**Kick-off memo: AC servo motor for belt-driven axes**

Packaging-machine builders ask us for an AC servo motor with built-in position feedback and a belt pulley. It must run on the 400 W class drive they already have.

**Volume and cost:** 20,000 a year. Works cost is at most 95 euros, with leads and plugs.

**Machine side**
- 60 mm square servo flange: spigot 50 h7 x 3 mm, four 5.5 mm holes on a 70 mm circle.
- Shaft 14 h6, ending 30 mm ahead of the flange face, with a 5 mm key and an M5 end hole.
- Belt 3M, 15 mm wide, 28 teeth on the motor.
- At most 140 mm behind the flange face and 38 mm ahead of it. The body stays inside the flange square, but cable outlets may stand out 15 mm on one side.
- Mass under 2.0 kg.

**Drive side**
- Three phases, 200 V, 2.8 A continuous, 8.5 A peak.
- Two short leads with M23 plugs: power with 6 pins, signal with 17 ways.
- The signal lead brings 5 V, a 3.6 V battery and one RS-485 pair.

**Performance**
- 1.1 N m continuous up to 3,000 rpm, 3.3 N m for short accelerations, 4,500 rpm top speed.
- Rotor inertia at most 0.20 kg cm2 without the pulley.
- Angle resolved to 0.01 degrees, and the turn count known at switch-on without homing.

**Duty**
- 220 N steady belt pull at mid-belt, 65 N thrust either way.
- 10,000 h at 3,000 rpm without greasing.
- 40 C ambient, IP55. The shaft opening faces a dry, guarded belt and may be less. IEC 60034-1 applies.

**Our works** builds small motors. There is money for one set of housing tools, and shorter and longer sisters must reuse it. We have two microscope benches, on one shift.

The designer's answer:

## What the drive and the belt demand

The drive gives 2.8 A, so the motor needs at least 1.1 / 2.8 = 0.39 N m per ampere. I aim at about 0.45. At 4,500 rpm that generates 0.45 x 471 / √3 = 122 V between lines, well under 200 V.

I size the mechanical parts for 245 N belt pull, 74 N thrust and 3.8 N m, over a tenth above the brief. The belt runs at a radius of 28 x 3 / 2π = 13.4 mm, so 3.8 N m alone pulls 284 N. Peaks therefore exceed the steady load, and the shaft must bear that.

20,000 motors in 240 days is 83 a day. Two microscope benches have about 11 minutes for each motor, so few things may need optical setting.

## Five choices that shape the motor

| Question | Chosen | Alternative | Why it loses |
|---|---|---|---|
| Housing | extruded frame between two cast brackets | one cast can | every length needs its own die; 1.5 degrees of draft over 75 mm leaves 2 mm a side to bore out |
| Winding | twelve separate teeth, wound open | whole core, needle wound | the needle's lane cuts copper fill to about 38%, or 28 turns of the same wire: 1.21 x 28 / 40 = 0.85 N m at 2.8 A |
| Poles | ten | eight | winding factor 0.87 against 0.93, so 7% less torque per ampere |
| Angle | optical disc | 14-bit magnetic sensor | 360 / 16,384 = 0.022 degrees |
| Fixed bearing | rear | front | the frame's length and growth would enter the optical gap |

## Getting the torque into 60 mm

The stator is 54.95 mm across, 54 mm long and bored 26.3 mm. Each coil has 40 turns of 0.8 mm wire: 20 mm2 of copper in a 37 mm2 half slot, 54%. Four coils in series make a phase of about 0.73 ohm, so copper loss at 2.8 A is 3 x 2.8² x 0.73 = 17 W cold. At 2.8 A the winding gives 0.45 x 2.8 = 1.26 N m; less about 0.05 for friction and iron loss, I estimate 1.21 N m at the shaft. At 8.5 A, where the iron begins to saturate, I estimate 3.6 N m.

The segments are bonded into the frame at 150 C, against a ridge in its bore. On cooling, aluminium shrinks more than steel: 55 x 11e-6 x 130 = 0.08 mm. This presses the segments into a closed ring and stresses the frame to about 0.08 / 55 x 70,000 = 102 MPa on average, and more where its wall is thinnest: 0.8 mm beside the bolt holes and 1.9 mm in the corner recesses. 6063-T6 yields from about 170 MPa, so that peak must be worked out before release.

The rotor carries twenty magnets in two rows on an 18 mm core, 25.1 mm across under a 0.2 mm wrap. Inertia sets these diameters: a 19 mm core with magnets 26.4 mm across would give 5% more torque, but about 0.23 kg cm2 where 0.20 is allowed. The air gap is 0.4 mm. Twelve slots and ten poles cog every 6 degrees, so the rows are offset by 3.

## Carrying the belt

The bearings are 85 mm apart and the belt runs 28.75 mm ahead of the front one. That puts 245 x 113.75 / 85 = 328 N on the front bearing and 83 N on the rear. I choose a 6002 in front and a 6000 behind. At 26 mm the rear bearing passes the 26.3 mm stator bore, so the rotor goes in with both bearings on.

A wave washer preloads them with 89 N, more than the 74 N thrust, so an outward pull does not shift the shaft. With 284 N at the belt the rear bearing carries 96 N, and bending peaks in the 14.6 mm relief groove of the front seat: 96 x 81.8 / 306 = 26 MPa. Even tripled for the notch, that is 78 MPa, where C45 bears about 250 in rotating bending. The key's straight 15 mm bears on the pulley with (3.8 / 0.007) / (15 x 2) = 18 MPa. To save cutting the teeth of each pulley, they come with an extruded bar.

## Angle without an adjusted gap

Three tracks have 255, 256 and 240 lines. The first two differ by one line a turn and the last two by sixteen, so together they identify every line. Interpolation to 16 bits gives 0.0055 degrees.

Parallel light reads lines 0.32 mm apart across gaps of about 0.1 to 1.5 mm. The 0.7 mm gap can therefore come from a shaft shoulder, with no setting. Only centring the disc and bonding the mask need a microscope. A magnet in the hub counts turns on the battery.

## Keeping water and live parts apart

The cover stops on metal bosses, which squeeze its gasket from 1.5 to 1.15 mm (23%). The hood's feet limit its seal from 2.0 to 1.55 mm. Crimped clamps inside both outlets take cable pull. A cap covers the coil joints on the connection board, and an earth screw sits in the frame.

## Pieces, materials and processes

| Pieces | Material | Process, and what it asks |
|---|---|---|
| Brackets, lead hood | aluminium A380 | die casting; draft, 0.5 mm stock on the brackets' turned fits |
| Frame | aluminium 6063-T6 | extrusion, sawn and bored; one section with its bolt holes |
| Encoder cover | PBT-GF30 V0 | injection moulding; 2 mm walls, one slide |
| Insulators, board cap, encoder base | PPS-GF40 | injection moulding; withstands the hot stator |
| Segments | steel M270-35A | stamped and interlocked |
| Coils; slot liners | enamelled copper; aramid paper | wound; die-cut and creased |
| Shaft | steel C45 | turned, ground between centres; reliefs at the seats |
| Magnets; wrap | NdFeB; glass tape and epoxy | sintered and ground; wound |
| Disc, mask | soda-lime glass | cut, etched metal film; glued, never clamped |
| Boards | FR4 | etched and assembled |
| Disc hub | aluminium 6061-T6 | turned; bore and disc seat in one chucking |
| Pulley; its flanges | aluminium 6061-T6; 5052-H32 | toothed bar, turned; stamped, then staked on |
| Seals | NBR | compression moulding |
| Retainer, cable plate | steel DC01 | blanked |
| Tie bolts | steel 23MnB4 | cold headed, thread rolled |
| Label | polyester | die-cut |

Bought: bearings, spring and retaining rings, wave washer, key, other screws, earth lock washer, cables with their clamps and plugs, turn magnet, light source and detector.

## Order of assembly

1. Line and wind the segments, close the ring, add connection board and cap, and bond it into the frame.
2. Thread in the power cable, solder its cores and screw on the earth lug.
3. Build the rotor with both bearings and insert it from the front.
4. Fit the rear bracket, snap ring and retainer, then the wave washer, front bracket, tie bolts and hood.
5. Fit hub and encoder base, centre and glue the disc, and add the board.
6. Fit the signal cable, gasket, cover, grommet and plate, then both plugs, label, key and pulley.

## Check against the brief

| Target | Verdict |
|---|---|
| Flange, shaft, belt, plugs, signal wires | met as drawn: spigot 50 x 3 mm, four 5.5 mm holes on 70 mm; shaft 13.99 mm, 30 mm ahead, 5 mm key, M5; 28 teeth, 17.5 mm wide; 6 pins, 17 ways; 5 V, battery, one pair |
| 140 mm behind, 38 mm ahead | met: 124.5 and 33.4 mm |
| Body in the 60 mm square, outlets 15 mm | met: 60 mm, and 12 mm at the hood |
| Mass 2.0 kg | met: 1.7 kg |
| 1.1 and 3.3 N m | to be tested hot, as the magnets lose about 0.1% of their flux per kelvin; estimates 1.21 and 3.6 |
| 4,500 rpm at 200 V | to be tested; 122 V generated |
| Inertia 0.20 kg cm2 | to be tested: magnets 0.108, the core under them 0.044, and the other turning parts 0.043 make 0.195, too close to go unmeasured. The 26 mm rear bearing has 0.15 mm a side to pass the small bore that this needs, which must be tried |
| 0.01 degrees | met in resolution, 0.0055; accuracy to be tested |
| Turn count at switch-on | to be tested, on battery |
| 220 N, 65 N | met: 78 of about 250 MPa in the shaft; 74 N outward stays under the 89 N preload, and inward makes 163 N on three M3 screws, good for about 1,500 N each |
| 10,000 h | to be tested, for the grease. By load, front: 0.56 x 328 + 2 x 89 = 362 N, (5,600 / 362)³ million turns = 20,600 h. Rear, with thrust: 0.56 x 83 + 1.6 x (89 + 74) = 307 N, (4,600 / 307)³ million turns = 18,700 h |
| IP55, 40 C, IEC 60034-1 | to be tested |
| 95 euros | not costed; the extruded frame, toothed bar and unadjusted gap serve it, but all parts and labour must be priced before release |
| One set of housing tools for all lengths | met: the frame's saw cut changes, with the stack, windings, liners, magnets, shaft and bolts, but no housing tool |
| Two microscope benches | to be tested; two tasks for each motor |

Only current holds a position, as there is no brake. The motor's manual must therefore tell machine builders that an axis whose load can drop needs a spring-applied brake on the driven side of the belt, where it also holds if the belt breaks.

Weak spots I accept, except the pulley hub:
- The shaft passes a 0.3 mm gap before its sealed bearing, so that opening is not IP55.
- Changing bearings means aligning the encoder again.
- The pulley hub is only 0.9 mm thick at the corners of its keyway. This one stays open: its stress under key and set screws is still to be calculated, and a thicker hub drawn if it is too high.
- At 8.5 A the motor has no torque beyond 3.6 N m.

design.py (build123d, millimetres) builds the pieces and their assembly, and ends with product, the parts list, where each made piece names the folder of its shop programs. Its other words: bodies: what moves as one, the first standing still; joins: how the copies of a body hold; joints: a tree, each at 0 in the pose drawn; after: joints that move first; flexible: thin and springy; cables: drawn only; order: each copy with the way it comes from, and how far; show: about six seconds of the product at work; stands: false if it is held, hung or bolted down; mounted: what a wall, door or bench holds; along: threaded on before the wire is fixed; in_place: wound, tied or threaded where it sits; yearly: how many are made in a year; spec: the ratings, loads, sizes and flows of such a product; harnesses: wires and cables with their ends, holds and runs, cut to length. Part 1 of 2:

FILE: design.py
"""AC servo motor, 400 W, 200 V, 12 slots and 10 poles, with absolute encoder and timing pulley."""
from math import cos, radians, sin, tan

from build123d import *


# The motor's own frame: z runs rearward from the flange face, +x is the cable side.
# Housing
SIDE, RECESS_AT, RECESS_R = 60, 19, 6
FLANGE_T, FRAME_Z, BAND_Z, BAND_T, BODY_L = 6, 11.5, 86.5, 5, 124.5
FRAME_L, BAND_END = BAND_Z - FRAME_Z, BAND_Z + BAND_T
SPIGOT_D, SPIGOT_H, MOUNT_PCD, MOUNT_D = 50, 3, 70, 5.5  # servo 60 flange
BORE_D, PILOT_D, PILOT_ID, PILOT_H = 55, 54.99, 53, 2  # H7/j6
STOP_D, STOP_L, STOP_RAMP = 53.6, 1, 2  # ridge in the bore that the stator drops on to
STOCK, CAST_DRAFT, CORE_DRAFT, DRAFT = 0.5, 1.5, 4, 0.6
LOBE_X, LOBE_Y, M3_CLEAR = 26, 15, 3.4
TIE_SINK_D, TIE_SINK, TIE_TAP, TIE_DRILL = 6, 3.2, 7.5, 9
TIE_L, TIE_THREAD, TIE_SHANK, TIE_HEAD_D, TIE_HEAD_H, TIE_KEY, TIE_SOCKET = 83, 12, 2.7, 5.5, 3, 2.5, 1.6  # M3
EARTH_Z, EARTH_W, EARTH_ANGLE, M3_TAP, M3_DRILL = 81.5, 6.4, 150, 6.5, 8
WINDOW_Z, WINDOW_D, SLEEVE_T = 81.1, 7.5, 0.8
LUG_T, LOCK_D, LOCK_T = 0.8, 6, 0.4
LABEL_L, LABEL_W, LABEL_T, LABEL_R, LABEL_Z = 24, 35, 0.1, 1.5, 51
# Cover and cable outlets
WALL, GASKET_T, SEAL_GAP = 2, 1.5, 1.15
COVER_Z = BAND_END + SEAL_GAP
COVER_L, NOTCH_L, NOTCH_ROOM = BODY_L - COVER_Z, 6.5, 3.5
LAND_D, LAND_H = 5.4, 2.5  # screw bosses of the rear bracket; they limit the gasket's squeeze
OUTLET_Z, OUTLET_W, OUTLET_L, OUTLET_R, OUTLET_H, OUTLET_PITCH = 100, 26, 12, 3, 2.3, 18
PLATE_T, PLATE_HOLE, CABLE_HOLE, GROMMET_D, GROMMET_SEAT, GROMMET_NECK = 1.52, 2.8, 6.6, 9, 3, 7.4
HOOD_Z, HOOD_W, HOOD_H, HOOD_WALL, HOOD_BEVEL, HOOD_EAR = 81.5, 21, 12, 1.8, 3.5, 3.5
HOOD_PITCH, HOOD_SCREW_Z, HOOD_TAP, HOOD_DRILL = 15, BAND_Z + BAND_T / 2, 5.5, 7
HOOD_GAP, HOOD_SEAL_T, HOOD_SEAL_END, HOOD_FLAT, HOOD_FRONT = 1.55, 2, 4.8, 0.2, 3.6
POWER_D, SIGNAL_D, LEAD_H, ARCH_R, SEAL_SQUEEZE = 7, 6, 5.6, 4.5, 0.2
CLAMP_W, CLAMP_T, CLAMP_BITE, CLAMP_EAR = 3, 0.5, 0.3, 2.5  # crimped on each jacket, inside the outlet's wall
POWER_CLAMP_Z, SIGNAL_CLAMP_X = HOOD_Z - HOOD_W / 2 + HOOD_FRONT + 0.4, SIDE / 2 - WALL - 0.1 - CLAMP_W
# Bearings: bore, inner ring, outer ring's bore, outside, width
# Both are sealed and greased; balls, cage and seals are drawn as part of the outer ring
FRONT_BEARING, FRONT_BEARING_Z = (15, 20.4, 21, 32, 9), 1  # 6002
REAR_BEARING = (10, 15.1, 15.7, 26, 8)  # 6000 NR: without its snap ring it passes the stator's bore
SNAP_FROM_FACE, SNAP_GROOVE_D, SNAP_D, SNAP_T = 1.35, 24.5, 28.7, 0.85  # ISO 464
FRONT_SEAT_D, FRONT_FLOOR, FRONT_MOUTH, FRONT_RIBS, FRONT_LIP_D = 32.01, -1, 9, 7.5, 15.6
FRONT_SHOULDER = FRONT_BEARING_Z + FRONT_BEARING[4]
REAR_SEAT_D, REAR_W, BOSS_D, BOSS_H = REAR_BEARING[3], REAR_BEARING[4], 36, BAND_T + LAND_H
SNAP_SEAT_D, SNAP_SEAT = 31, REAR_W - SNAP_FROM_FACE - SNAP_T
# The retainer stands clear of the boss, and so clamps any bearing's outer ring against its snap ring
RETAINER_T, RETAINER_D, RETAINER_BORE, RETAINER_EAR, RETAINER_R, RETAINER_ANGLE = 3.04, 31, 21.5, 9, 18.5, 30
# Stator
# It is bonded into the frame at 150 C; on cooling the frame shrinks 0.08 on to it (0.04 at 90 C) and presses the segments into an arch
SLOTS, STACK_Z, STACK_L, STATOR_D, STATOR_BORE = 12, 16.5, 54, 54.95, 26.3
STACK_MID, STACK_END, SLOT_ANGLE = STACK_Z + STACK_L / 2, STACK_Z + STACK_L, 360 / SLOTS
TOOTH_W, SHOE_X, SHOE_ANGLE, YOKE_X = 3.5, 14.5, 11, 25
PEG_XS, PEG_D, PEG_HOLE, PEG_L = (15.3, 24.6), 1, 1.1, 1.5
LINER_T, LINER_LAP, LINER_PROUD, SLOT_ROOM = 0.13, 2, 1.5, 0.14
SADDLE_R, CHEEK_T, CHEEK_W, CHEEK_H, BACK_W, BACK_H = 0.8, 0.8, 7.2, 4.3, 12.2, 7
SADDLE_H, LINER_L = LINER_PROUD + SADDLE_R, STACK_L + 2 * LINER_PROUD
WIRE_D, TURNS, BUILD = 0.8, 40, 3.95  # 0.884 at most over its grade 2 enamel, in nested layers of 11, 11, 9, 6 and 3
COIL_IN, COIL_KNEE, COIL_OUT, EYE_W = SHOE_X + SLOT_ROOM, 22.3, YOKE_X - SLOT_ROOM, TOOTH_W + 2 * SLOT_ROOM
BOARD_T, STAR_Z, STAR_D, STAR_ID = 1.6, STACK_END + BACK_H, 52, 28
TAIL_X, TAIL_Y, TAIL_HOLE, PHASE_R, PHASE_HOLE = 22.3, 3, 1.05, 19.6, 1.2
PHASES = {"U": (-2, 45), "V": (0, 15), "W": (2, 60)}  # the first coil of each phase, and the angle of its pad from the lead window
CAP_D, CAP_T, CAP_ROOM, CAP_RIM, CAP_H = 50, 0.8, 1, 1.2, BAND_Z - 0.3 - STAR_Z - BOARD_T
# Rotor
SHAFT_D, SHAFT_L, END_TAP, END_DRILL = 13.99, 30, 8, 11  # keyed shaft 14 h6, M5 end hole
SHOULDER_Z = -SPIGOT_H - 0.5  # stops a slack pulley short of the spigot
KEY_W, KEY_L, KEY_DEPTH, KEY_Z, KEY_ANGLE = 5, 20, 3, -18, 95  # DIN 6885
CORE_D, ROTOR_D, WRAP_T, POLES, POLE_ARC, MAGNET_EDGE, SKEW = 18, 25.1, 0.2, 10, 34, 3.45, 3  # the inertia limits both diameters
STUB_D, STUB_Z, STUB_FLAT, STUB_FLAT_L, SHAFT_END, RELIEF_W, RELIEF = 5.99, 97.5, 2.5, 4, 107, 1.3, 0.4
CLIP_Z, CLIP_D, CLIP_W = BAND_Z + REAR_W, 9.6, 1.1  # DIN 471 groove
TIGHT, GLUE = 0.004, 0.03
# Encoder
PILLAR_R, PILLAR_D, PILLAR_ANGLE, BASE_Z, BASE_T, RING_D, EAR_D = 20, 8.4, 60, 104, 2, 41, 6.6
REGISTER_D, REGISTER_H = 34, 1.5  # bored in the pillars; centres the base on the bearing
DOWEL_R, DOWEL_ANGLE, DOWEL_D = 19.5, 150, 1.5  # two pegs of the base locate the board
HUB_Z, HUB_D, HUB_BORE, HUB_SPIGOT, HUB_SCREW_Z = STUB_Z, 16, 6, 10.8, 101  # the hub seats on the shaft's shoulder
GLUE_GROOVE_D, GLUE_GROOVE_W, GLUE_GROOVE = 13.4, 1.2, 0.3
BUTTON_D, BUTTON_T, MASK_W, MASK_T, DETECTOR_T = 8, 2, 4, 0.5, 2.2
PCB_Z, PCB_D, PCB_HOLE, LED_D, LED_L, LED_FLANGE = 113, 48, M3_CLEAR, 4.7, 5, 0.3  # TO-46 can
TRACK_R, TRACK_STEP, TRACK_W, TRACK_LINES = 13, 0.9, 0.6, (255, 256, 240)  # vernier tracks, from the inside; lines 0.32 apart
OPTICAL_GAP = 0.7  # needs no setting: the parallel beam reads such lines across 0.1 to 1.5
DISC_D, DISC_BORE, DISC_T = 32, 11, 1  # the bore leaves room to centre the tracks
DISC_Z = PCB_Z - DETECTOR_T - MASK_T - OPTICAL_GAP - DISC_T
# Pulley: 3M belt 15 wide, keyed hub 14
TEETH, PULLEY_D, GROOVE_DEPTH, GROOVE_R = 28, 26, 1.2, 0.9
PULLEY_Z, PULLEY_BORE, PULLEY_HUB_D, PULLEY_KEYWAY = -7, 14, 21, 9.3
TEETH_FROM, TEETH_TO, SET_SCREW_D, SET_SCREW_AT, SET_SCREW_ANGLES = 7.5, 25, 4, 3.2, (135, 225)
RIM_D, RIM_SEAT, RIM_BORE, RIM_T, RIM_FLARE, LIP, UPSET = 31, 22, 22.2, 0.91, 10, 0.5, 0.4
PULLEY_L = TEETH_TO + RIM_T + LIP
# Plugs: M23 cable couplers
PLUG_D, PLUG_BORE, PLUG_L, GRIP_D, GRIP_FROM, GRIP_TO = 23, 20.5, 56, 25, 13, 47
INSERT_Z, INSERT_T, PIN_Z, PLUG_RING_D, PLUG_RING_T = 10, 6, 3, 21.5, 2


def polar(r, angle):
    return r * cos(radians(angle)), r * sin(radians(angle))


def quarters(x, y):
    return [(x, y), (-y, x), (-x, -y), (y, -x)]


TIE_BOLTS, COVER_SCREWS, EARTH_AT = quarters(LOBE_X, LOBE_Y), quarters(LOBE_X, -LOBE_Y), (LOBE_X, -LOBE_Y)
MOUNT_HOLES = quarters(*polar(MOUNT_PCD / 2, 45))
PILLARS = [polar(PILLAR_R, PILLAR_ANGLE + 120 * k) for k in range(3)]
RETAINER_SCREWS = [polar(RETAINER_R, RETAINER_ANGLE + 120 * k) for k in range(3)]
DOWELS = [polar(DOWEL_R, DOWEL_ANGLE + 180 * k) for k in range(2)]
PHASE_PADS = [polar(PHASE_R, angle) for _, angle in PHASES.values()]
CAP_PEGS = [(0, side * (CAP_D - CAP_RIM) / 2) for side in (-1, 1)]
POWER_PINS = [polar(5.2, 60 * k) for k in range(6)]
SIGNAL_WAYS = [polar(6.5, 360 / 11 * k) for k in range(11)] + [polar(3.3, 72 * k) for k in range(5)] + [(0, 0)]
SIGNAL_PINS = [SIGNAL_WAYS[k] for k in (1, 2, 6, 7, 8, 9)]
# Diameter, start and end of each step of the shaft
SHAFT_STEPS = [(SHAFT_D, -SHAFT_L, SHOULDER_Z), (FRONT_BEARING[0] + TIGHT, SHOULDER_Z, FRONT_SHOULDER), (18, FRONT_SHOULDER, STACK_Z),
               (CORE_D, STACK_Z, STACK_END), (14, STACK_END, BAND_Z), (REAR_BEARING[0] + TIGHT, BAND_Z, STUB_Z),
               (STUB_D, STUB_Z, SHAFT_END)]
# Root diameter, start and width of the grinding reliefs and of the circlip groove
SHAFT_GROOVES = [(FRONT_BEARING[0] - RELIEF, FRONT_SHOULDER - RELIEF_W, RELIEF_W), (REAR_BEARING[0] - RELIEF, BAND_Z, RELIEF_W),
                 (HUB_BORE - RELIEF, STUB_Z, RELIEF_W), (CLIP_D, CLIP_Z, CLIP_W)]
ON_BASE = (Align.CENTER, Align.CENTER, Align.MIN)
HANGING = (Align.CENTER, Align.CENTER, Align.MAX)


def half_section(*points):
    """The section of a round piece, from (diameter, z) corners."""
    with BuildSketch(Plane.XZ) as section:
        Polygon(*[(d / 2, z) for d, z in dict.fromkeys(points)], align=None)
    return section.sketch


def body_outline(inset=0):
    """The square with four recessed corners that all housing sections share."""
    with BuildSketch() as outline:
        Rectangle(SIDE - 2 * inset, SIDE - 2 * inset)
        width = SIDE - 2 * (RECESS_AT - inset)
        with GridLocations(SIDE, SIDE, 2, 2):
            RectangleRounded(width, width, RECESS_R + inset, mode=Mode.SUBTRACT)
        fillet(outline.vertices().group_by(SortBy.DISTANCE)[-1], 1)
    return outline.sketch


def tapped_hole(d, pitch, thread, depth):
    """The room of a blind tapped hole, from z = 0 downward."""
    core = d - pitch
    with BuildPart() as hole:
        revolve(half_section((0, 0), (d, 0), (d, -thread), (core, -thread), (core, -depth), (0, -depth - 0.3 * core)), Axis.Z)
    return hole.part


def looking_down(z):
    return Plane((0, 0, z), x_dir=(1, 0, 0), z_dir=(0, 0, -1))


def cable_side(z, y=0, height=0):
    """A place on the cable side: its z points out of the motor, its x rearward."""
    return Plane((SIDE / 2 + height, y, z), x_dir=(0, 0, 1), z_dir=(1, 0, 0)).location


# ---- Housing
def front_casting():
    top, rim = FRAME_Z + STOCK, FRAME_Z + PILOT_H + STOCK
    with BuildPart() as casting:
        with BuildSketch(Plane.XY.offset(-STOCK)):
            RectangleRounded(SIDE, SIDE, 3)
        extrude(amount=top + STOCK, taper=CAST_DRAFT)
        with BuildSketch(looking_down(top)):
            with GridLocations(SIDE, SIDE, 2, 2):
                RectangleRounded(SIDE - 2 * RECESS_AT, SIDE - 2 * RECESS_AT, RECESS_R)
        extrude(amount=top - FLANGE_T, taper=CAST_DRAFT, mode=Mode.SUBTRACT)
        with BuildSketch(looking_down(-STOCK)):
            Circle(SPIGOT_D / 2 + STOCK)
        extrude(amount=SPIGOT_H, taper=CORE_DRAFT)
        with BuildSketch(Plane.XY.offset(top)):
            Circle(BORE_D / 2 + STOCK)
        extrude(amount=PILOT_H, taper=CORE_DRAFT)
        revolve(half_section((0, rim), (PILOT_ID + 0.4, rim), (PILOT_ID, FRONT_RIBS), (37, FRONT_RIBS), (36.6, FRONT_MOUTH), (31.4, FRONT_MOUTH),
                             (30.4, FRONT_FLOOR + STOCK), (14.3, FRONT_FLOOR + STOCK), (14.9, -SPIGOT_H - STOCK), (0, -SPIGOT_H - STOCK)),
                Axis.Z, mode=Mode.SUBTRACT)
        with BuildSketch(looking_down(FRONT_RIBS)) as pockets:  # cored between four ribs
            Circle(25)
            Circle(19, mode=Mode.SUBTRACT)
            with PolarLocations(23, 4):
                Rectangle(10, 3, mode=Mode.SUBTRACT)
            fillet(pockets.vertices(), 1.5)
        extrude(amount=4, taper=CORE_DRAFT, mode=Mode.SUBTRACT)
        fillet(casting.edges(Select.LAST).group_by(Axis.Z)[0], 0.8)
    return casting.part


# Turned faces, each from its free end
FRONT_SPIGOT = [(SPIGOT_D - 0.8, -SPIGOT_H), (SPIGOT_D, 0.4 - SPIGOT_H), (SPIGOT_D, 0), (86, 0)]
FRONT_PILOT = [(PILOT_D - 0.6, FRAME_Z + PILOT_H), (PILOT_D, FRAME_Z + PILOT_H - 0.3), (PILOT_D, FRAME_Z), (86, FRAME_Z)]
FRONT_BORE = [(FRONT_SEAT_D + 0.8, FRONT_MOUTH), (FRONT_SEAT_D, FRONT_MOUTH - 0.4), (FRONT_SEAT_D, FRONT_FLOOR),
              (FRONT_LIP_D, FRONT_FLOOR), (FRONT_LIP_D, -SPIGOT_H)]
REAR_PILOT = [(PILOT_D - 0.6, -PILOT_H), (PILOT_D, 0.3 - PILOT_H), (PILOT_D, 0), (74, 0)]
REAR_BORE = [(PILOT_ID, -PILOT_H), (PILOT_ID, 0), (REAR_SEAT_D + 0.6, 0), (REAR_SEAT_D, 0.3), (REAR_SEAT_D, SNAP_SEAT)]
PILLAR_TOP = BASE_Z - BAND_Z
REAR_REGISTER = [(REGISTER_D, PILLAR_TOP), (REGISTER_D, PILLAR_TOP - REGISTER_H - 0.5), (SNAP_SEAT_D, PILLAR_TOP - REGISTER_H - 0.5),
                 (SNAP_SEAT_D, SNAP_SEAT), (REAR_SEAT_D, SNAP_SEAT)]
STOP_Z = STACK_Z - FRAME_Z
FRAME_STOP = [(BORE_D, STOP_Z), (STOP_D, STOP_Z), (STOP_D, STOP_Z - STOP_L), (BORE_D, STOP_Z - STOP_L - STOP_RAMP)]


def make_front_bracket():
    with BuildPart() as bracket:
        add(front_casting())
        revolve(half_section(*FRONT_SPIGOT, *FRONT_PILOT[::-1], (FRONT_BORE[0][0], FRAME_Z + PILOT_H), *FRONT_BORE),
                Axis.Z, mode=Mode.INTERSECT)
        with Locations(*MOUNT_HOLES):
            Hole(MOUNT_D / 2)
        with Locations(*[(x, y, FRAME_Z) for x, y in TIE_BOLTS]):
            add(tapped_hole(3, 0.5, TIE_TAP, TIE_DRILL), mode=Mode.SUBTRACT)
    return bracket.part


def make_frame():
    with BuildPart() as frame:
        with BuildSketch():
            add(body_outline())
            Circle(BORE_D / 2, mode=Mode.SUBTRACT)
            with Locations(*TIE_BOLTS):
                Circle(M3_CLEAR / 2, mode=Mode.SUBTRACT)
        extrude(amount=FRAME_L)
        chamfer(frame.edges().filter_by(GeomType.CIRCLE).group_by(SortBy.RADIUS)[-1], 0.3)
        revolve(half_section(*FRAME_STOP), Axis.Z)
        with BuildSketch(Plane.XY.offset(EARTH_Z - FRAME_Z)):  # pocket for the earth lug
            SlotCenterPoint(Vector(EARTH_AT) + Vector(polar(3, EARTH_ANGLE)), EARTH_AT, EARTH_W)
        extrude(amount=BAND_Z - EARTH_Z, mode=Mode.SUBTRACT)
        with Locations((*EARTH_AT, EARTH_Z - FRAME_Z)):
            add(tapped_hole(3, 0.5, M3_TAP, M3_DRILL), mode=Mode.SUBTRACT)
        with Locations(cable_side(WINDOW_Z - FRAME_Z)):
            CounterSinkHole(WINDOW_D / 2, WINDOW_D / 2 + 0.1, depth=5, counter_sink_angle=90)
    return frame.part


def rear_casting():
    with BuildPart() as casting:
        with BuildSketch(Plane.XY.offset(-STOCK)):
            add(body_outline())
        extrude(amount=BAND_T + STOCK, taper=CAST_DRAFT)
        with BuildSketch(looking_down(-STOCK)):
            Circle(BORE_D / 2 + STOCK)
        extrude(amount=PILOT_H, taper=CORE_DRAFT)
        with BuildSketch(Plane.XY.offset(BAND_T)):
            Circle(BOSS_D / 2)
        extrude(amount=LAND_H, taper=CORE_DRAFT)
        with BuildSketch(Plane.XY.offset(BAND_T)), Locations(*COVER_SCREWS, *RETAINER_SCREWS):
            Circle(LAND_D / 2)
        extrude(amount=LAND_H, taper=CAST_DRAFT)
        with BuildSketch(Plane.XY.offset(BAND_T)), Locations(*PILLARS):  # encoder mounts
            Circle(PILLAR_D / 2)
        extrude(amount=BASE_Z + STOCK - BAND_END, taper=2)
        revolve(half_section((0, -PILOT_H - STOCK), (PILOT_ID - 0.7, -PILOT_H - STOCK), (PILOT_ID - 1.2, -STOCK), (25.4, -STOCK),
                             (24.5, SNAP_SEAT + STOCK), (30, SNAP_SEAT + STOCK), (30.4, BOSS_H), (0, BOSS_H)), Axis.Z, mode=Mode.SUBTRACT)
    return casting.part


def make_rear_bracket():
    with BuildPart() as bracket:
        add(rear_casting())
        revolve(half_section(*REAR_PILOT[::-1], *REAR_BORE, *REAR_REGISTER[::-1], (REAR_PILOT[-1][0], PILLAR_TOP)), Axis.Z, mode=Mode.INTERSECT)
        with Locations(*[(x, y, BAND_T) for x, y in TIE_BOLTS]):
            CounterBoreHole(M3_CLEAR / 2, TIE_SINK_D / 2, TIE_SINK)
        with Locations(*COVER_SCREWS, *RETAINER_SCREWS):
            Hole(3 / 2)
        with Locations(*[(x, y, PILLAR_TOP) for x, y in PILLARS]):
            add(tapped_hole(3, 0.5, M3_TAP, M3_DRILL), mode=Mode.SUBTRACT)
        split(bisect_by=Plane.YZ.offset(SIDE / 2 - HOOD_FLAT), keep=Keep.BOTTOM)  # seat of the hood's feet
        with Locations(cable_side(HOOD_SCREW_Z - BAND_Z)), GridLocations(0, HOOD_PITCH, 1, 2):
            add(tapped_hole(2.5, 0.45, HOOD_TAP, HOOD_DRILL), mode=Mode.SUBTRACT)
    return bracket.part


def make_tie_bolt():
    with BuildPart() as bolt:
        Cylinder(TIE_HEAD_D / 2, TIE_HEAD_H, align=ON_BASE)
        Cylinder(TIE_SHANK / 2, TIE_L, align=HANGING)
        with Locations((0, 0, -TIE_L)):
            Cylinder(3 / 2, TIE_THREAD, align=ON_BASE)
        with BuildSketch(looking_down(TIE_HEAD_H)):
            RegularPolygon(TIE_KEY / 2, 6, major_radius=False)
        extrude(amount=TIE_SOCKET, mode=Mode.SUBTRACT)
    return bolt.part


def screw_corners(room):
    """The four corners of the cover's end, to a given distance from their screws."""
    with BuildSketch(looking_down(COVER_L)) as corners:
        with PolarLocations(0, 4), Locations((LOBE_X - room, LOBE_Y - room)):
            RectangleRounded(16, 16, room, align=Align.MIN)
    return corners.sketch


def cover_room():
    """The hollow of the cover, which keeps one wall round the screws and their notches."""
    with BuildPart() as room:
        extrude(body_outline(WALL), COVER_L - WALL)
        draft(room.faces().filter_by(Plane.XY, reverse=True), Plane.XY, DRAFT)
        fillet(room.edges().group_by(Axis.Z)[-1], 0.5)
        extrude(screw_corners(NOTCH_ROOM + 0.3), COVER_L + 1, taper=DRAFT, mode=Mode.SUBTRACT)
        extrude(screw_corners(NOTCH_ROOM + WALL), NOTCH_L + WALL, taper=DRAFT, mode=Mode.SUBTRACT)
        with BuildSketch(looking_down(COVER_L)):  # ribs keep the plate's screw holes blind
            with Locations((SIDE / 2, 0)), GridLocations(0, OUTLET_PITCH, 1, 2):
                RectangleRounded(10.8, 5.6, 1)
        extrude(amount=COVER_L + 1, taper=DRAFT, mode=Mode.SUBTRACT)
        with Locations(*COVER_SCREWS):  # seats on the bracket's bosses
            Cylinder(LAND_D / 2 + 0.1, LAND_H - SEAL_GAP, align=ON_BASE)
    return room.part


def make_cover():
    outlet = cable_side(OUTLET_Z - COVER_Z, height=OUTLET_H)
    with BuildPart() as cover:
        extrude(body_outline(), COVER_L, taper=DRAFT)
        fillet(cover.edges().group_by(Axis.Z)[-1], 0.5)
        extrude(screw_corners(NOTCH_ROOM), NOTCH_L, taper=1, mode=Mode.SUBTRACT)
        with BuildSketch(Plane(outlet).offset(-OUTLET_H - 1)):
            RectangleRounded(OUTLET_L, OUTLET_W, OUTLET_R)
        extrude(amount=OUTLET_H + 1, taper=1)
        add(cover_room(), mode=Mode.SUBTRACT)
        with Locations(*COVER_SCREWS):
            Cone(1.6, 1.9, COVER_L - NOTCH_L, align=ON_BASE, mode=Mode.SUBTRACT)
        with Locations(outlet):
            CounterBoreHole(CABLE_HOLE / 2, GROMMET_D / 2, GROMMET_SEAT, depth=5)
            with GridLocations(0, OUTLET_PITCH, 1, 2):
                Hole(1, depth=6.1)
    return cover.part


def make_gasket():
    with BuildPart() as gasket:
        with BuildSketch():
            add(body_outline(0.2))
            Circle(26, mode=Mode.SUBTRACT)
            with Locations(*COVER_SCREWS):
                Circle(LAND_D / 2 + 0.1, mode=Mode.SUBTRACT)
        extrude(amount=GASKET_T)
    return gasket.part


def hood_block(inset, start, end, taper):
    """The hood's bevelled and drafted form, or its hollow."""
    half, top, bevel = HOOD_W / 2 - inset, HOOD_H - inset, HOOD_BEVEL - 0.6 * inset
    with BuildPart() as block:
        with BuildSketch(Plane.XY.offset(HOOD_GAP)), Locations((start, 0)):
            Rectangle(end - start, 2 * half, align=(Align.MIN, Align.CENTER))
        extrude(amount=top - HOOD_GAP, taper=taper)
        for side in (-1, 1):
            split(bisect_by=Plane((0, side * (half - bevel), top), z_dir=(0, side, 1)), keep=Keep.BOTTOM)
    return block.part


def hood_arch(r):
    """The opening for the cable in the hood's front, or the rubber that fills it."""
    with BuildSketch(Plane.YZ.offset(-HOOD_W / 2)) as arch:
        with BuildLine():
            Polyline((r, LEAD_H), (r + 0.4, HOOD_GAP), (-r - 0.4, HOOD_GAP), (-r, LEAD_H))
            ThreePointArc((-r, LEAD_H), (0, LEAD_H + r), (r, LEAD_H))
        make_face()
    return arch.sketch


def hood_room():
    with BuildPart() as room:
        add(hood_block(HOOD_WALL, HOOD_FRONT - HOOD_W / 2, HOOD_SEAL_END - 1.5, CORE_DRAFT))
        with BuildSketch(Plane.XY.offset(HOOD_GAP)), Locations((HOOD_SEAL_END, 0)):
            Rectangle(HOOD_W / 2 - HOOD_WALL - HOOD_SEAL_END, 5.6, align=(Align.MIN, Align.CENTER))
        extrude(amount=HOOD_H - HOOD_WALL - HOOD_GAP, taper=CORE_DRAFT)
        extrude(hood_arch(ARCH_R), HOOD_W / 2, dir=(1, 0, 0))
    return room.part


def make_hood():
    """Cast in metal, as its screws stand at one end of its seal; its bare feet earth it."""
    screw_x = HOOD_SCREW_Z - HOOD_Z
    with BuildPart() as hood:
        add(hood_block(0, -HOOD_W / 2, HOOD_W / 2, CAST_DRAFT))
        with BuildSketch(looking_down(HOOD_H)):
            with Locations((screw_x + 2, 0)), GridLocations(0, HOOD_PITCH + 4, 1, 2):
                RectangleRounded(10.4, 10.4, 3)
        extrude(amount=HOOD_H - HOOD_EAR, taper=2, mode=Mode.SUBTRACT)
        add(hood_room(), mode=Mode.SUBTRACT)
        with BuildSketch(looking_down(HOOD_GAP)):  # the screws clamp these feet, which hold the hood level on its seal
            with Locations((screw_x, 0)), GridLocations(0, HOOD_PITCH - 1, 1, 2):
                Rectangle(BAND_T - 0.2, HOOD_W - HOOD_PITCH + 1)
        extrude(amount=HOOD_GAP + HOOD_FLAT, taper=CAST_DRAFT)
        with Locations((screw_x, 0)), GridLocations(0, HOOD_PITCH, 1, 2):
            Hole(PLATE_HOLE / 2)
    return hood.part


def make_hood_seal():
    """Gasket and cable grommet in one, 50 Shore A, drawn as moulded"""
    with BuildPart() as seal:
        with BuildSketch():
            with Locations((HOOD_SEAL_END, 0)):
                Rectangle(HOOD_W / 2 + HOOD_SEAL_END, HOOD_W, align=(Align.MAX, Align.CENTER))
        extrude(amount=HOOD_SEAL_T)
        extrude(hood_arch(ARCH_R + SEAL_SQUEEZE), HOOD_FRONT, dir=(1, 0, 0))
        with Locations((WINDOW_Z - HOOD_Z, 0)):  # sleeve that lines the frame's window
            Cylinder(WINDOW_D / 2, (SIDE - BORE_D) / 2, align=HANGING)
            Hole(WINDOW_D / 2 - SLEEVE_T)
        with Locations(Plane.YZ), Locations((0, LEAD_H)):
            Hole(POWER_D / 2 - SEAL_SQUEEZE)
    return seal.part


def make_cable_clamp(cable_d):
    """A two-ear clamp as crimped; its ears bear on the wall when the cable is pulled."""
    r = cable_d / 2 - CLAMP_BITE
    with BuildPart() as clamp:
        with BuildSketch():
            for wall, mode in ((CLAMP_T, Mode.ADD), (0, Mode.SUBTRACT)):
                Circle(r + wall, mode=mode)
                SlotOverall(2 * (r + CLAMP_EAR + wall), 1 + 2 * wall, rotation=90, mode=mode)
        extrude(amount=CLAMP_W)
    return clamp.part


def make_grommet():
    with BuildPart() as grommet:
        Cylinder(GROMMET_D / 2, GROMMET_SEAT + 0.5, align=ON_BASE)
        Cylinder(GROMMET_NECK / 2, GROMMET_SEAT + PLATE_T + 0.5, align=ON_BASE)
        Hole(SIGNAL_D / 2 - SEAL_SQUEEZE)
    return grommet.part


def make_cable_plate():
    with BuildPart() as plate:
        with BuildSketch():
            RectangleRounded(OUTLET_L, OUTLET_W, OUTLET_R)
            Circle(GROMMET_NECK / 2, mode=Mode.SUBTRACT)
            with GridLocations(0, OUTLET_PITCH, 1, 2):
                Circle(PLATE_HOLE / 2, mode=Mode.SUBTRACT)
        extrude(amount=PLATE_T)
    return plate.part


def make_label():
    with BuildPart() as label:
        with BuildSketch():
            RectangleRounded(LABEL_L, LABEL_W, LABEL_R)
        extrude(amount=LABEL_T)
    return label.part


# ---- Stator: each tooth lies along +x from the motor's axis
def slot_side(x, gap=0):
    """The point at x that lies a gap short of the middle of the slot."""
    return x, x * tan(radians(SLOT_ANGLE / 2)) - gap


def make_stator_segment():
    """A tooth with its twelfth of the yoke."""
    tip, r = polar(STATOR_BORE / 2, SHOE_ANGLE), STATOR_D / 2
    with BuildPart() as segment:
        with BuildSketch():
            with BuildLine():
                Polyline(tip, (SHOE_X, tip[1]), (SHOE_X, TOOTH_W / 2), (YOKE_X, TOOTH_W / 2), slot_side(YOKE_X), polar(r, SLOT_ANGLE / 2))
                mirror(about=Plane.XZ)
                CenterArc((0, 0), STATOR_BORE / 2, -SHOE_ANGLE, 2 * SHOE_ANGLE)
                CenterArc((0, 0), r, -SLOT_ANGLE / 2, SLOT_ANGLE)
            make_face()
        extrude(amount=STACK_L / 2, both=True)
        with Locations(Plane.XY.offset(STACK_L / 2), looking_down(-STACK_L / 2)), Locations(*[(x, 0) for x in PEG_XS]):
            Hole(PEG_HOLE / 2, depth=PEG_L + 0.25)  # in the end sheets only, so that the flux keeps its section
    return segment.part


def make_insulator():
    """The end of the bobbin: a saddle between two cheeks that are as wide as the coil."""
    with BuildPart() as insulator:
        with Locations(((SHOE_X + YOKE_X) / 2, 0)):
            Box(YOKE_X - SHOE_X + CHEEK_T, TOOTH_W, SADDLE_H, align=ON_BASE)
        fillet(insulator.edges().filter_by(Axis.X).group_by(Axis.Z)[-1], SADDLE_R)
        for x, width, height in ((SHOE_X - CHEEK_T / 2, CHEEK_W, CHEEK_H), (YOKE_X + CHEEK_T / 2, BACK_W, BACK_H)):
            with BuildSketch(), Locations((x, 0)):
                Rectangle(CHEEK_T, width)
            extrude(amount=height, taper=DRAFT)
            fillet(insulator.edges().group_by(Axis.Z)[-1].filter_by(Axis.X), height - LINER_PROUD)
        with Locations(*[(x, 0) for x in PEG_XS]):
            Cylinder(PEG_D / 2, PEG_L, align=HANGING)
    return insulator.part


def liner_path():
    """The corners of the paper's mid-line: lap, shoe, tooth, yoke, and the flap that parts the phases."""
    inner, outer, flank = SHOE_X + LINER_T / 2, YOKE_X - LINER_T / 2, (TOOTH_W + LINER_T) / 2
    flap, lap = SLOT_ROOM - LINER_T / 2, 2 * SLOT_ROOM - LINER_T / 2
    return [slot_side(SHOE_X + LINER_LAP, lap), slot_side(inner, lap), (inner, flank), (outer, flank), slot_side(outer, flap), slot_side(inner, flap)]


def make_slot_liner():
    """Wraps one side of a coil all round, and stands proud of the core at both ends."""
    with BuildPart() as liner:
        with BuildSketch():
            with BuildLine():
                FilletPolyline(*liner_path(), radius=1.5 * LINER_T)
            trace(line_width=LINER_T)
        extrude(amount=LINER_L / 2, both=True)
    return liner.part


def make_coil():
    """The room that the turns fill, with the two wire ends straight"""
    eye_l = STACK_L + 2 * SADDLE_H
    slope = [slot_side(COIL_IN, 3 * LINER_T + EYE_W / 2), slot_side(SHOE_X + 2 * LINER_LAP, SLOT_ROOM + EYE_W / 2)]  # under lap and flap
    with BuildPart() as coil:
        for x, build in (*slope, (COIL_KNEE, BUILD), (COIL_OUT, BUILD)):
            with BuildSketch(Plane.YZ.offset(x)):
                RectangleRounded(EYE_W + 2 * build, eye_l + 2 * build, SADDLE_R + build)
        loft(ruled=True)
        with BuildSketch(Plane.YZ):
            RectangleRounded(EYE_W, eye_l, SADDLE_R)
        extrude(amount=YOKE_X, mode=Mode.SUBTRACT)
        with Locations((TAIL_X, 0, STACK_L / 2)), GridLocations(0, 2 * TAIL_Y, 1, 2):  # start and finish of the wire
            Cylinder(WIRE_D / 2, BACK_H + BOARD_T + 0.5, align=ON_BASE)
    return coil.part


def make_connection_board():
    with BuildPart() as board:
        with BuildSketch():
            Circle(STAR_D / 2)
            Circle(STAR_ID / 2, mode=Mode.SUBTRACT)
            with PolarLocations(TAIL_X, SLOTS), GridLocations(0, 2 * TAIL_Y, 1, 2):
                Circle(TAIL_HOLE / 2, mode=Mode.SUBTRACT)
            with Locations(*PHASE_PADS):
                Circle(PHASE_HOLE / 2, mode=Mode.SUBTRACT)
            with Locations(*CAP_PEGS):
                Circle(PEG_HOLE / 2, mode=Mode.SUBTRACT)
        extrude(amount=BOARD_T)
    return board.part


def make_board_cap():
    """Covers the live joints of the connection board; its collar keeps the leads off the rotor."""
    top, collar, rim = CAP_ROOM + CAP_T, STAR_ID + 2 * CAP_T, CAP_D - 2 * CAP_RIM
    with BuildPart() as cap:
        revolve(half_section((STAR_ID - 0.2, 0), (collar, 0), (collar, CAP_ROOM), (rim, CAP_ROOM), (rim, 0), (CAP_D, 0), (CAP_D, top),
                             (collar + 0.2, top), (collar, CAP_H), (STAR_ID, CAP_H)), Axis.Z)
        with Locations(*PHASE_PADS):
            Hole(2)
        with Locations(*CAP_PEGS):
            Cylinder(PEG_D / 2, PEG_L, align=HANGING)
    return cap.part


# ---- Rotor
def shaft_chamfer(z):
    """The step that stops the pulley keeps a square shoulder."""
    return 0 if z == SHOULDER_Z else 0.4


def make_shaft():
    with BuildPart() as shaft:
        for d, start, end in SHAFT_STEPS:
            lead, tail = shaft_chamfer(start) * (start < STACK_Z), shaft_chamfer(end) * (end > STACK_END)  # chamfers face away from the core
            revolve(half_section((0, start), (d - 2 * lead, start), (d, start + lead), (d, end - tail), (d - 2 * tail, end), (0, end)), Axis.Z)
        for d, start, width in SHAFT_GROOVES:
            revolve(half_section((d, start), (CORE_D, start), (CORE_D, start + width), (d, start + width)), Axis.Z, mode=Mode.SUBTRACT)
        with BuildSketch(Plane.YZ.offset(PULLEY_BORE / 2 - KEY_DEPTH)), Locations((0, KEY_Z)):
            SlotOverall(KEY_L, KEY_W, rotation=90)
        extrude(amount=KEY_W, mode=Mode.SUBTRACT)
        with Locations((STUB_FLAT, 0, HUB_SCREW_Z)):
            Box(2, HUB_BORE, STUB_FLAT_L, align=(Align.MIN, Align.CENTER, Align.CENTER), mode=Mode.SUBTRACT)
        with Locations(Pos(0, 0, -SHAFT_L) * Rot(180, 0, 0)):
            add(tapped_hole(5, 0.8, END_TAP, END_DRILL), mode=Mode.SUBTRACT)
            CounterSinkHole(2, 2.8, depth=2, counter_sink_angle=60)
        with Locations((0, 0, SHAFT_END)):  # centre for grinding
            Cone(0, 1, 1 / tan(radians(30)), align=HANGING, mode=Mode.SUBTRACT)
    return shaft.part


def make_magnet(stock=0):
    seat, edge, half = CORE_D / 2 + GLUE - stock, CORE_D / 2 + MAGNET_EDGE, POLE_ARC / 2
    with BuildPart() as magnet:
        with BuildSketch():
            with BuildLine():
                CenterArc((0, 0), seat, -half, POLE_ARC)
                ThreePointArc(polar(edge + stock, -half), (ROTOR_D / 2 + stock, 0), polar(edge + stock, half))
                for angle in (-half, half):
                    Line(polar(seat, angle), polar(edge + stock, angle))
            make_face()
        extrude(amount=STACK_L / 4 + stock, both=True)
    return magnet.part


def make_ring(outside, bore, length):
    """Rotor wrap, code disc and round bought parts; the lock washer is drawn without its teeth"""
    with BuildPart() as ring:
        Cylinder(outside / 2, length, align=ON_BASE)
        if bore:
            Hole(bore / 2)
    return ring.part


def make_outer_ring(bearing):
    _, _, bore, outside, width = bearing
    with BuildPart() as ring:
        Cylinder(outside / 2, width, align=ON_BASE)
        chamfer(ring.edges().filter_by(GeomType.CIRCLE), 0.3)
        Hole(bore / 2)
        if bearing == REAR_BEARING:
            with Locations((0, 0, SNAP_SEAT)):
                add(make_ring(SNAP_D, SNAP_GROOVE_D, SNAP_T), mode=Mode.SUBTRACT)
    return ring.part


def make_snap_ring():
    with BuildPart() as ring:
        add(make_ring(SNAP_D, SNAP_GROOVE_D, SNAP_T))
        Box(SNAP_D, 3, SNAP_T, align=(Align.MIN, Align.CENTER, Align.MIN), mode=Mode.SUBTRACT)
    return ring.part


def make_inner_ring(bearing):
    bore, outside, _, _, width = bearing
    return make_ring(outside, bore, width)


def make_bearing_retainer():
    with BuildPart() as retainer:
        with BuildSketch() as blank:
            Circle(RETAINER_D / 2)
            with PolarLocations(RETAINER_R / 2, 3, RETAINER_ANGLE):
                SlotCenterToCenter(RETAINER_R, RETAINER_EAR)
            fillet(blank.vertices().group_by(SortBy.DISTANCE)[0], 2)
            Circle(RETAINER_BORE / 2, mode=Mode.SUBTRACT)
        extrude(amount=RETAINER_T)
        with Locations(*RETAINER_SCREWS):
            Hole(M3_CLEAR / 2)
    return retainer.part


def make_wave_washer():
    """Three waves, 3.8 high when free; drawn only 0.3 higher than their room"""
    strip = 0.4
    rise = (FRONT_BEARING_Z - FRONT_FLOOR + 0.3 - strip) / 2
    rims = [Edge.make_spline([(*polar(r, a), rise * (1 + cos(radians(3 * a)))) for a in range(0, 360, 15)], periodic=True)
            for r in (12.2, 15.6)]
    with BuildPart() as washer:
        add(Solid.extrude(Face.make_surface_from_curves(*rims), (0, 0, strip)))
    return washer.part


def make_circlip():
    with BuildPart() as clip:
        with BuildSketch():
            with Locations((-0.4, 0)):
                Circle(6.2)
            with Locations((6, 0)):
                RectangleRounded(4, 7, 1.2)
                Rectangle(6, 1, mode=Mode.SUBTRACT)
                with GridLocations(0, 4, 1, 2):
                    Circle(0.75, mode=Mode.SUBTRACT)
            Circle(CLIP_D / 2, mode=Mode.SUBTRACT)
        extrude(amount=1)
    return clip.part


def make_key():
    with BuildPart() as key:
        with BuildSketch():
            SlotOverall(KEY_L, KEY_W)
        extrude(amount=KEY_W)
    return key.part


# ---- Encoder
def make_encoder_base():
    """A cup that carries emitter and board, and keeps dust off the disc."""
    height, r, draft = PCB_Z - BASE_Z, RING_D / 2, 0.1
    with BuildPart() as base:
        Cone(r, r - draft, height, align=ON_BASE)
        with Locations((0, 0, BASE_T)):
            Cone(r - WALL, r - WALL + draft, height - BASE_T, align=ON_BASE, mode=Mode.SUBTRACT)
        Cylinder(REGISTER_D / 2, REGISTER_H, align=HANGING)
        chamfer(base.edges().sort_by(Axis.Z)[0], 0.3)
        Cylinder(REGISTER_D / 2 - WALL, REGISTER_H, align=HANGING, mode=Mode.SUBTRACT)
        Hole(HUB_D / 2 + 0.5)
        with Locations(*PILLARS):
            Cone(EAR_D / 2, EAR_D / 2 - draft, height, align=ON_BASE)
            Cone(PCB_HOLE / 2, PCB_HOLE / 2 + draft, height, align=ON_BASE, mode=Mode.SUBTRACT)
        with Locations((0, TRACK_R)):  # seat of the emitter
            Cylinder(LED_D / 2 + 1.2, REGISTER_H, align=HANGING)
            Hole(LED_D / 2 + 0.05)
        with Locations(*[(x, y, height) for x, y in DOWELS]):
            Cylinder(DOWEL_D / 2 - 0.01, BOARD_T, align=ON_BASE)
        chamfer(base.edges().group_by(Axis.Z)[-1], 0.2)
    return base.part


def make_disc_hub():
    seat = DISC_Z - HUB_Z
    with BuildPart() as hub:
        Cylinder(HUB_D / 2, seat, align=ON_BASE)
        chamfer(hub.edges().filter_by(GeomType.CIRCLE), 0.2)
        Cylinder(HUB_SPIGOT / 2, seat + DISC_T, align=ON_BASE)
        with Locations((0, 0, seat + DISC_T)):
            CounterBoreHole(HUB_BORE / 2, BUTTON_D / 2 + 0.05, BUTTON_T)
        with BuildSketch(Plane.XY.offset(seat)):  # glue groove and its vent
            Circle((GLUE_GROOVE_D + GLUE_GROOVE_W) / 2)
            Circle((GLUE_GROOVE_D - GLUE_GROOVE_W) / 2, mode=Mode.SUBTRACT)
            with Locations((GLUE_GROOVE_D / 2, 0)):
                Rectangle(3, GLUE_GROOVE_W, align=(Align.MIN, Align.CENTER))
        extrude(amount=-GLUE_GROOVE, mode=Mode.SUBTRACT)
        with BuildSketch(Plane.YZ), Locations((0, HUB_SCREW_Z - HUB_Z)):
            Circle(3 / 2)
        extrude(amount=HUB_D, mode=Mode.SUBTRACT)
    return hub.part


def make_encoder_board():
    with BuildPart() as board:
        with BuildSketch():
            Circle(PCB_D / 2)
            split(bisect_by=Plane.YZ.offset(RING_D / 2), keep=Keep.BOTTOM)  # the wires pass this flat
            with Locations(*PILLARS):
                Circle(PCB_HOLE / 2, mode=Mode.SUBTRACT)
            with Locations(*DOWELS):
                Circle(DOWEL_D / 2, mode=Mode.SUBTRACT)
        extrude(amount=BOARD_T)
    return board.part


def make_emitter():
    """A point-source LED in a metal can, behind its collimating lens."""
    with BuildPart() as led:
        Cylinder(2, LED_L, align=ON_BASE)
        fillet(led.edges().sort_by(Axis.Z)[-1], 1.5)
        Cylinder(LED_D / 2, LED_L - 1.5, align=ON_BASE)
        Cylinder(2.7, LED_FLANGE, align=HANGING)
    return led.part


def make_block(length, width, height):
    """Slit mask and detector."""
    with BuildPart() as block:
        Box(length, width, height, align=ON_BASE)
    return block.part


# ---- Pulley
def pulley_teeth():
    with BuildSketch() as teeth:
        Circle(PULLEY_D / 2)
        with PolarLocations(PULLEY_D / 2 - GROOVE_DEPTH + 2, TEETH):
            SlotOverall(4, 2 * GROOVE_R, mode=Mode.SUBTRACT)
        fillet(teeth.vertices().group_by(SortBy.DISTANCE)[-1], 0.2)
    return teeth.sketch


def make_pulley(staked=True):
    inner, outer, spare = TEETH_FROM - RIM_T - LIP, TEETH_TO + RIM_T, 0 if staked else UPSET
    with BuildPart() as pulley:
        revolve(half_section((0, 0), (PULLEY_HUB_D - 0.6, 0), (PULLEY_HUB_D, 0.3), (PULLEY_HUB_D, inner - spare),
                             (RIM_SEAT, inner - spare), (RIM_SEAT, PULLEY_L + spare), (PULLEY_HUB_D, PULLEY_L + spare),
                             (PULLEY_HUB_D, PULLEY_L), (0, PULLEY_L)), Axis.Z)
        with BuildSketch(Plane.XY.offset(TEETH_FROM)):
            add(pulley_teeth())
        extrude(amount=TEETH_TO - TEETH_FROM)
        if staked:
            with Locations((0, 0, inner), (0, 0, outer)):
                Cylinder(RIM_SEAT / 2 + UPSET, LIP, align=ON_BASE)
        Hole(PULLEY_BORE / 2)
        Box(PULLEY_KEYWAY, KEY_W, PULLEY_L, align=(Align.MIN, Align.CENTER, Align.MIN), mode=Mode.SUBTRACT)
        for angle in SET_SCREW_ANGLES:
            with Locations(radial(0, SET_SCREW_AT, angle)):
                Cylinder(SET_SCREW_D / 2, PULLEY_D, align=ON_BASE, mode=Mode.SUBTRACT)
    return pulley.part


def rim_face(outside, z=0):
    """A face of the pulley flange, from its knee outward."""
    return [(PULLEY_D, z), (outside, z + (outside - PULLEY_D) / 2 * tan(radians(RIM_FLARE)))]


def make_pulley_flange():
    with BuildPart() as flange:
        revolve(half_section((RIM_BORE, RIM_T), (RIM_BORE, 0), *rim_face(RIM_D), *rim_face(RIM_D, RIM_T)[::-1]), Axis.Z)
    return flange.part


# ---- Plugs and screws
def make_plug_shell(cable_d):
    """Without its M23 x 1 thread, and solid behind the insert"""
    floor = INSERT_Z + INSERT_T
    with BuildPart() as shell:
        revolve(half_section((0, floor), (PLUG_BORE, floor), (PLUG_BORE, 0), (PLUG_D - 1, 0), (PLUG_D, 0.5), (PLUG_D, GRIP_TO),
                             (GRIP_D, GRIP_TO), (GRIP_D, PLUG_L - 2), (GRIP_D - 4, PLUG_L), (cable_d, PLUG_L), (cable_d, PLUG_L - 1),
                             (0, PLUG_L - 1)), Axis.Z)
        with Locations((0, 0, INSERT_Z)):  # groove of the sealing ring
            Cylinder(PLUG_RING_D / 2, PLUG_RING_T, align=HANGING, mode=Mode.SUBTRACT)
        with BuildSketch(Plane.XY.offset(PLUG_L)):  # flats of the gland nut
            Circle(GRIP_D / 2 + 1)
            RegularPolygon(11, 6, major_radius=False, mode=Mode.SUBTRACT)
        extrude(amount=-7, mode=Mode.SUBTRACT)
        with Locations(radial(PLUG_D / 2, 0, -40)):  # key notch
            Box(2, 1.5, 4, mode=Mode.SUBTRACT)
    return shell.part


def make_plug_grip():
    with BuildPart() as grip:
        Cylinder(GRIP_D / 2, GRIP_TO - GRIP_FROM, align=ON_BASE)
        fillet(grip.edges().filter_by(GeomType.CIRCLE), 0.8)
        Hole(PLUG_D / 2)
    return grip.part


def make_plug_insert(ways, pin_d):
    with BuildPart() as insert:
        Cylinder(PLUG_BORE / 2, INSERT_T, align=ON_BASE)
        with Locations(*ways):
            Hole(pin_d / 2)
            with Locations((0, 0, 0), (0, 0, INSERT_T - 2)):
                Cylinder(pin_d / 2 + 0.5, 2, align=ON_BASE, mode=Mode.SUBTRACT)
    return insert.part


def make_pin(d):
    with BuildPart() as pin:
        Cylinder(d / 2, INSERT_Z + INSERT_T - PIN_Z, align=ON_BASE)
        fillet(pin.edges().sort_by(Axis.Z)[0], 0.4 * d)
        with Locations((0, 0, INSERT_Z + INSERT_T - PIN_Z)):  # collar
            Cylinder(d / 2 + 0.5, 2, align=HANGING)
    return pin.part


def make_pan_screw(d, length):
    head_d, head_h = {2.5: (5, 2.1), 3: (5.6, 2.4)}[d]
    with BuildPart() as screw:
        Cylinder(head_d / 2, head_h, align=ON_BASE)
        fillet(screw.edges().sort_by(Axis.Z)[-1], head_h / 2)
        Cylinder(d / 2, length, align=HANGING)
        with Locations((0, 0, head_h)), PolarLocations(0, 2, angular_range=180):
            Box(d, d / 4, head_h, mode=Mode.SUBTRACT)
    return screw.part


def make_set_screw(d, length):
    with BuildPart() as screw:
        Cylinder(d / 2, length, align=HANGING)
        chamfer(screw.edges().sort_by(Axis.Z)[0], 0.12 * d)
        with BuildSketch():
            RegularPolygon(d / 4, 6, major_radius=False)
        extrude(amount=-0.4 * d, mode=Mode.SUBTRACT)
    return screw.part


# ---- Places
def radial(r, z, angle=0):
    return Rot(0, 0, angle) * Pos(r, 0, z) * Rot(0, 90, 0)


def at(z, x=0, y=0):
    return MOTOR * Pos(x, y, z)


def point(x, y, z):
    return list(at(z, x, y).position)


def way(x, y, z):
    return list(at(z, x, y).position - MOTOR.position)


def lying(x, y, heading):
    return Plane((x, y, GRIP_D / 2), x_dir=(0, 0, 1), z_dir=(*polar(1, heading), 0))


def copies(name, count, first=1):
    return [f"{name}-{k}" for k in range(first, first + count)]

MOTOR = Plane((0, 0, SIDE / 2), x_dir=(0, 1, 0), z_dir=(-1, 0, 0)).location
FLIP = Rot(180, 0, 0)
ROTOR = MOTOR * Rot(0, 0, KEY_ANGLE)
PULLEY = ROTOR * Pos(0, 0, PULLEY_Z) * FLIP
TOOTH_PLACES = [at(STACK_MID) * Rot(0, 0, k * SLOT_ANGLE) for k in range(SLOTS)]
BOTH_WAYS = [place * turn for place in TOOTH_PLACES for turn in (Location(), FLIP)]
POLE_PLACES = [ROTOR * Pos(0, 0, STACK_MID + row * STACK_L / 4) * Rot(0, 0, 360 / POLES * k + row * SKEW / 2)
               for row in (-1, 1) for k in range(POLES)]
LEAD_X, LED_Z = SIDE / 2 + LEAD_H, BASE_Z - REGISTER_H
POWER_PLUG, SIGNAL_PLUG = lying(-158, -64, 140), lying(-134, -137, 131)

if __name__ == "__main__":
    segment, insulator, liner, coil = make_stator_segment(), make_insulator(), make_slot_liner(), make_coil()
    magnet, flange, power_pin, signal_pin = make_magnet(), make_pulley_flange(), make_pin(2), make_pin(1)
    tie_bolt, set_screw, plug_ring = make_tie_bolt(), make_set_screw(SET_SCREW_D, 4), make_ring(PLUG_RING_D, 18, PLUG_RING_T)
    power, signal = POWER_PLUG.location, SIGNAL_PLUG.location
    assembly = Compound(children=[
        at(FRAME_Z) * make_frame(),  # Frame-1
        at(0) * make_front_bracket(),  # Front bracket-1
        at(BAND_Z) * make_rear_bracket(),  # Rear bracket-1
        *[at(BAND_END - TIE_SINK, *p) * tie_bolt for p in TIE_BOLTS],  # Tie bolt
        at(EARTH_Z + LUG_T, *EARTH_AT) * make_ring(LOCK_D, 3.2, LOCK_T),  # Earth lock washer-1
        at(EARTH_Z + LUG_T + LOCK_T, *EARTH_AT) * make_pan_screw(3, 6),  # Earth screw-1
        at(BAND_END) * make_gasket(),  # Cover gasket-1
        at(COVER_Z) * make_cover(),  # Encoder cover-1
        *[at(BODY_L - NOTCH_L, *p) * make_pan_screw(3, 30) for p in COVER_SCREWS],  # Cover screw
        MOTOR * cable_side(HOOD_Z) * make_hood_seal(),  # Hood seal-1
        at(POWER_CLAMP_Z, LEAD_X) * make_cable_clamp(POWER_D),  # Power cable clamp-1
        MOTOR * cable_side(HOOD_Z) * make_hood(),  # Lead hood-1
        *[MOTOR * cable_side(HOOD_SCREW_Z, s * HOOD_PITCH / 2, HOOD_EAR) * make_pan_screw(2.5, 8) for s in (-1, 1)],  # Hood screw
        MOTOR * cable_side(OUTLET_Z, 0, OUTLET_H - GROMMET_SEAT) * make_grommet(),  # Grommet-1
        MOTOR * radial(SIGNAL_CLAMP_X, OUTLET_Z) * make_cable_clamp(SIGNAL_D),  # Signal cable clamp-1
        MOTOR * cable_side(OUTLET_Z, 0, OUTLET_H) * make_cable_plate(),  # Cable plate-1
        *[MOTOR * cable_side(OUTLET_Z, s * OUTLET_PITCH / 2, OUTLET_H + PLATE_T) * make_pan_screw(2.5, 7) for s in (-1, 1)],  # Plate screw
        MOTOR * cable_side(LABEL_Z) * make_label(),  # Rating label-1
        *[place * segment for place in TOOTH_PLACES],  # Stator segment
        *[place * Pos(0, 0, STACK_L / 2) * insulator for place in BOTH_WAYS],  # Insulator
        *[place * liner for place in BOTH_WAYS],  # Slot liner
        *[place * coil for place in TOOTH_PLACES],  # Coil
        at(STAR_Z) * make_connection_board(),  # Connection board-1
        at(STAR_Z + BOARD_T) * make_board_cap(),  # Board cap-1
        ROTOR * make_shaft(),  # Shaft-1
        *[place * magnet for place in POLE_PLACES],  # Magnet
        at(STACK_Z) * make_ring(ROTOR_D + 2 * WRAP_T, ROTOR_D, STACK_L),  # Rotor wrap-1
        at(FRONT_BEARING_Z) * make_inner_ring(FRONT_BEARING),  # Front bearing inner-1
        at(FRONT_BEARING_Z) * make_outer_ring(FRONT_BEARING),  # Front bearing outer-1
        at(BAND_Z) * make_inner_ring(REAR_BEARING),  # Rear bearing inner-1
        at(BAND_Z) * make_outer_ring(REAR_BEARING),  # Rear bearing outer-1
        at(FRONT_FLOOR) * make_wave_washer(),  # Wave washer-1
        at(CLIP_Z) * make_circlip(),  # Circlip-1
        at(BAND_Z + SNAP_SEAT) * make_snap_ring(),  # Snap ring-1
        at(BAND_Z + REAR_W) * make_bearing_retainer(),  # Bearing retainer-1
        *[at(BAND_Z + REAR_W + RETAINER_T, *p) * make_pan_screw(3, 10) for p in RETAINER_SCREWS],  # Retainer screw
        at(BASE_Z) * make_encoder_base(),  # Encoder base-1
        at(LED_Z, 0, TRACK_R) * make_emitter(),  # Emitter-1
        ROTOR * Pos(0, 0, HUB_Z) * make_disc_hub(),  # Disc hub-1
        ROTOR * radial(STUB_FLAT + 5, HUB_SCREW_Z) * make_set_screw(3, 5),  # Hub set screw-1
        at(DISC_Z) * make_ring(DISC_D, DISC_BORE, DISC_T),  # Code disc-1
        at(DISC_Z + DISC_T - BUTTON_T) * make_ring(BUTTON_D, 0, BUTTON_T),  # Counter magnet-1
        at(PCB_Z) * make_encoder_board(),  # Encoder board-1
        at(PCB_Z - DETECTOR_T, 0, TRACK_R) * make_block(6, 5, DETECTOR_T),  # Detector-1
        at(PCB_Z - DETECTOR_T - MASK_T, 0, TRACK_R) * make_block(MASK_W, MASK_W, MASK_T),  # Slit mask-1
        *[at(PCB_Z + BOARD_T, *p) * make_pan_screw(3, 16) for p in PILLARS],  # Encoder screw
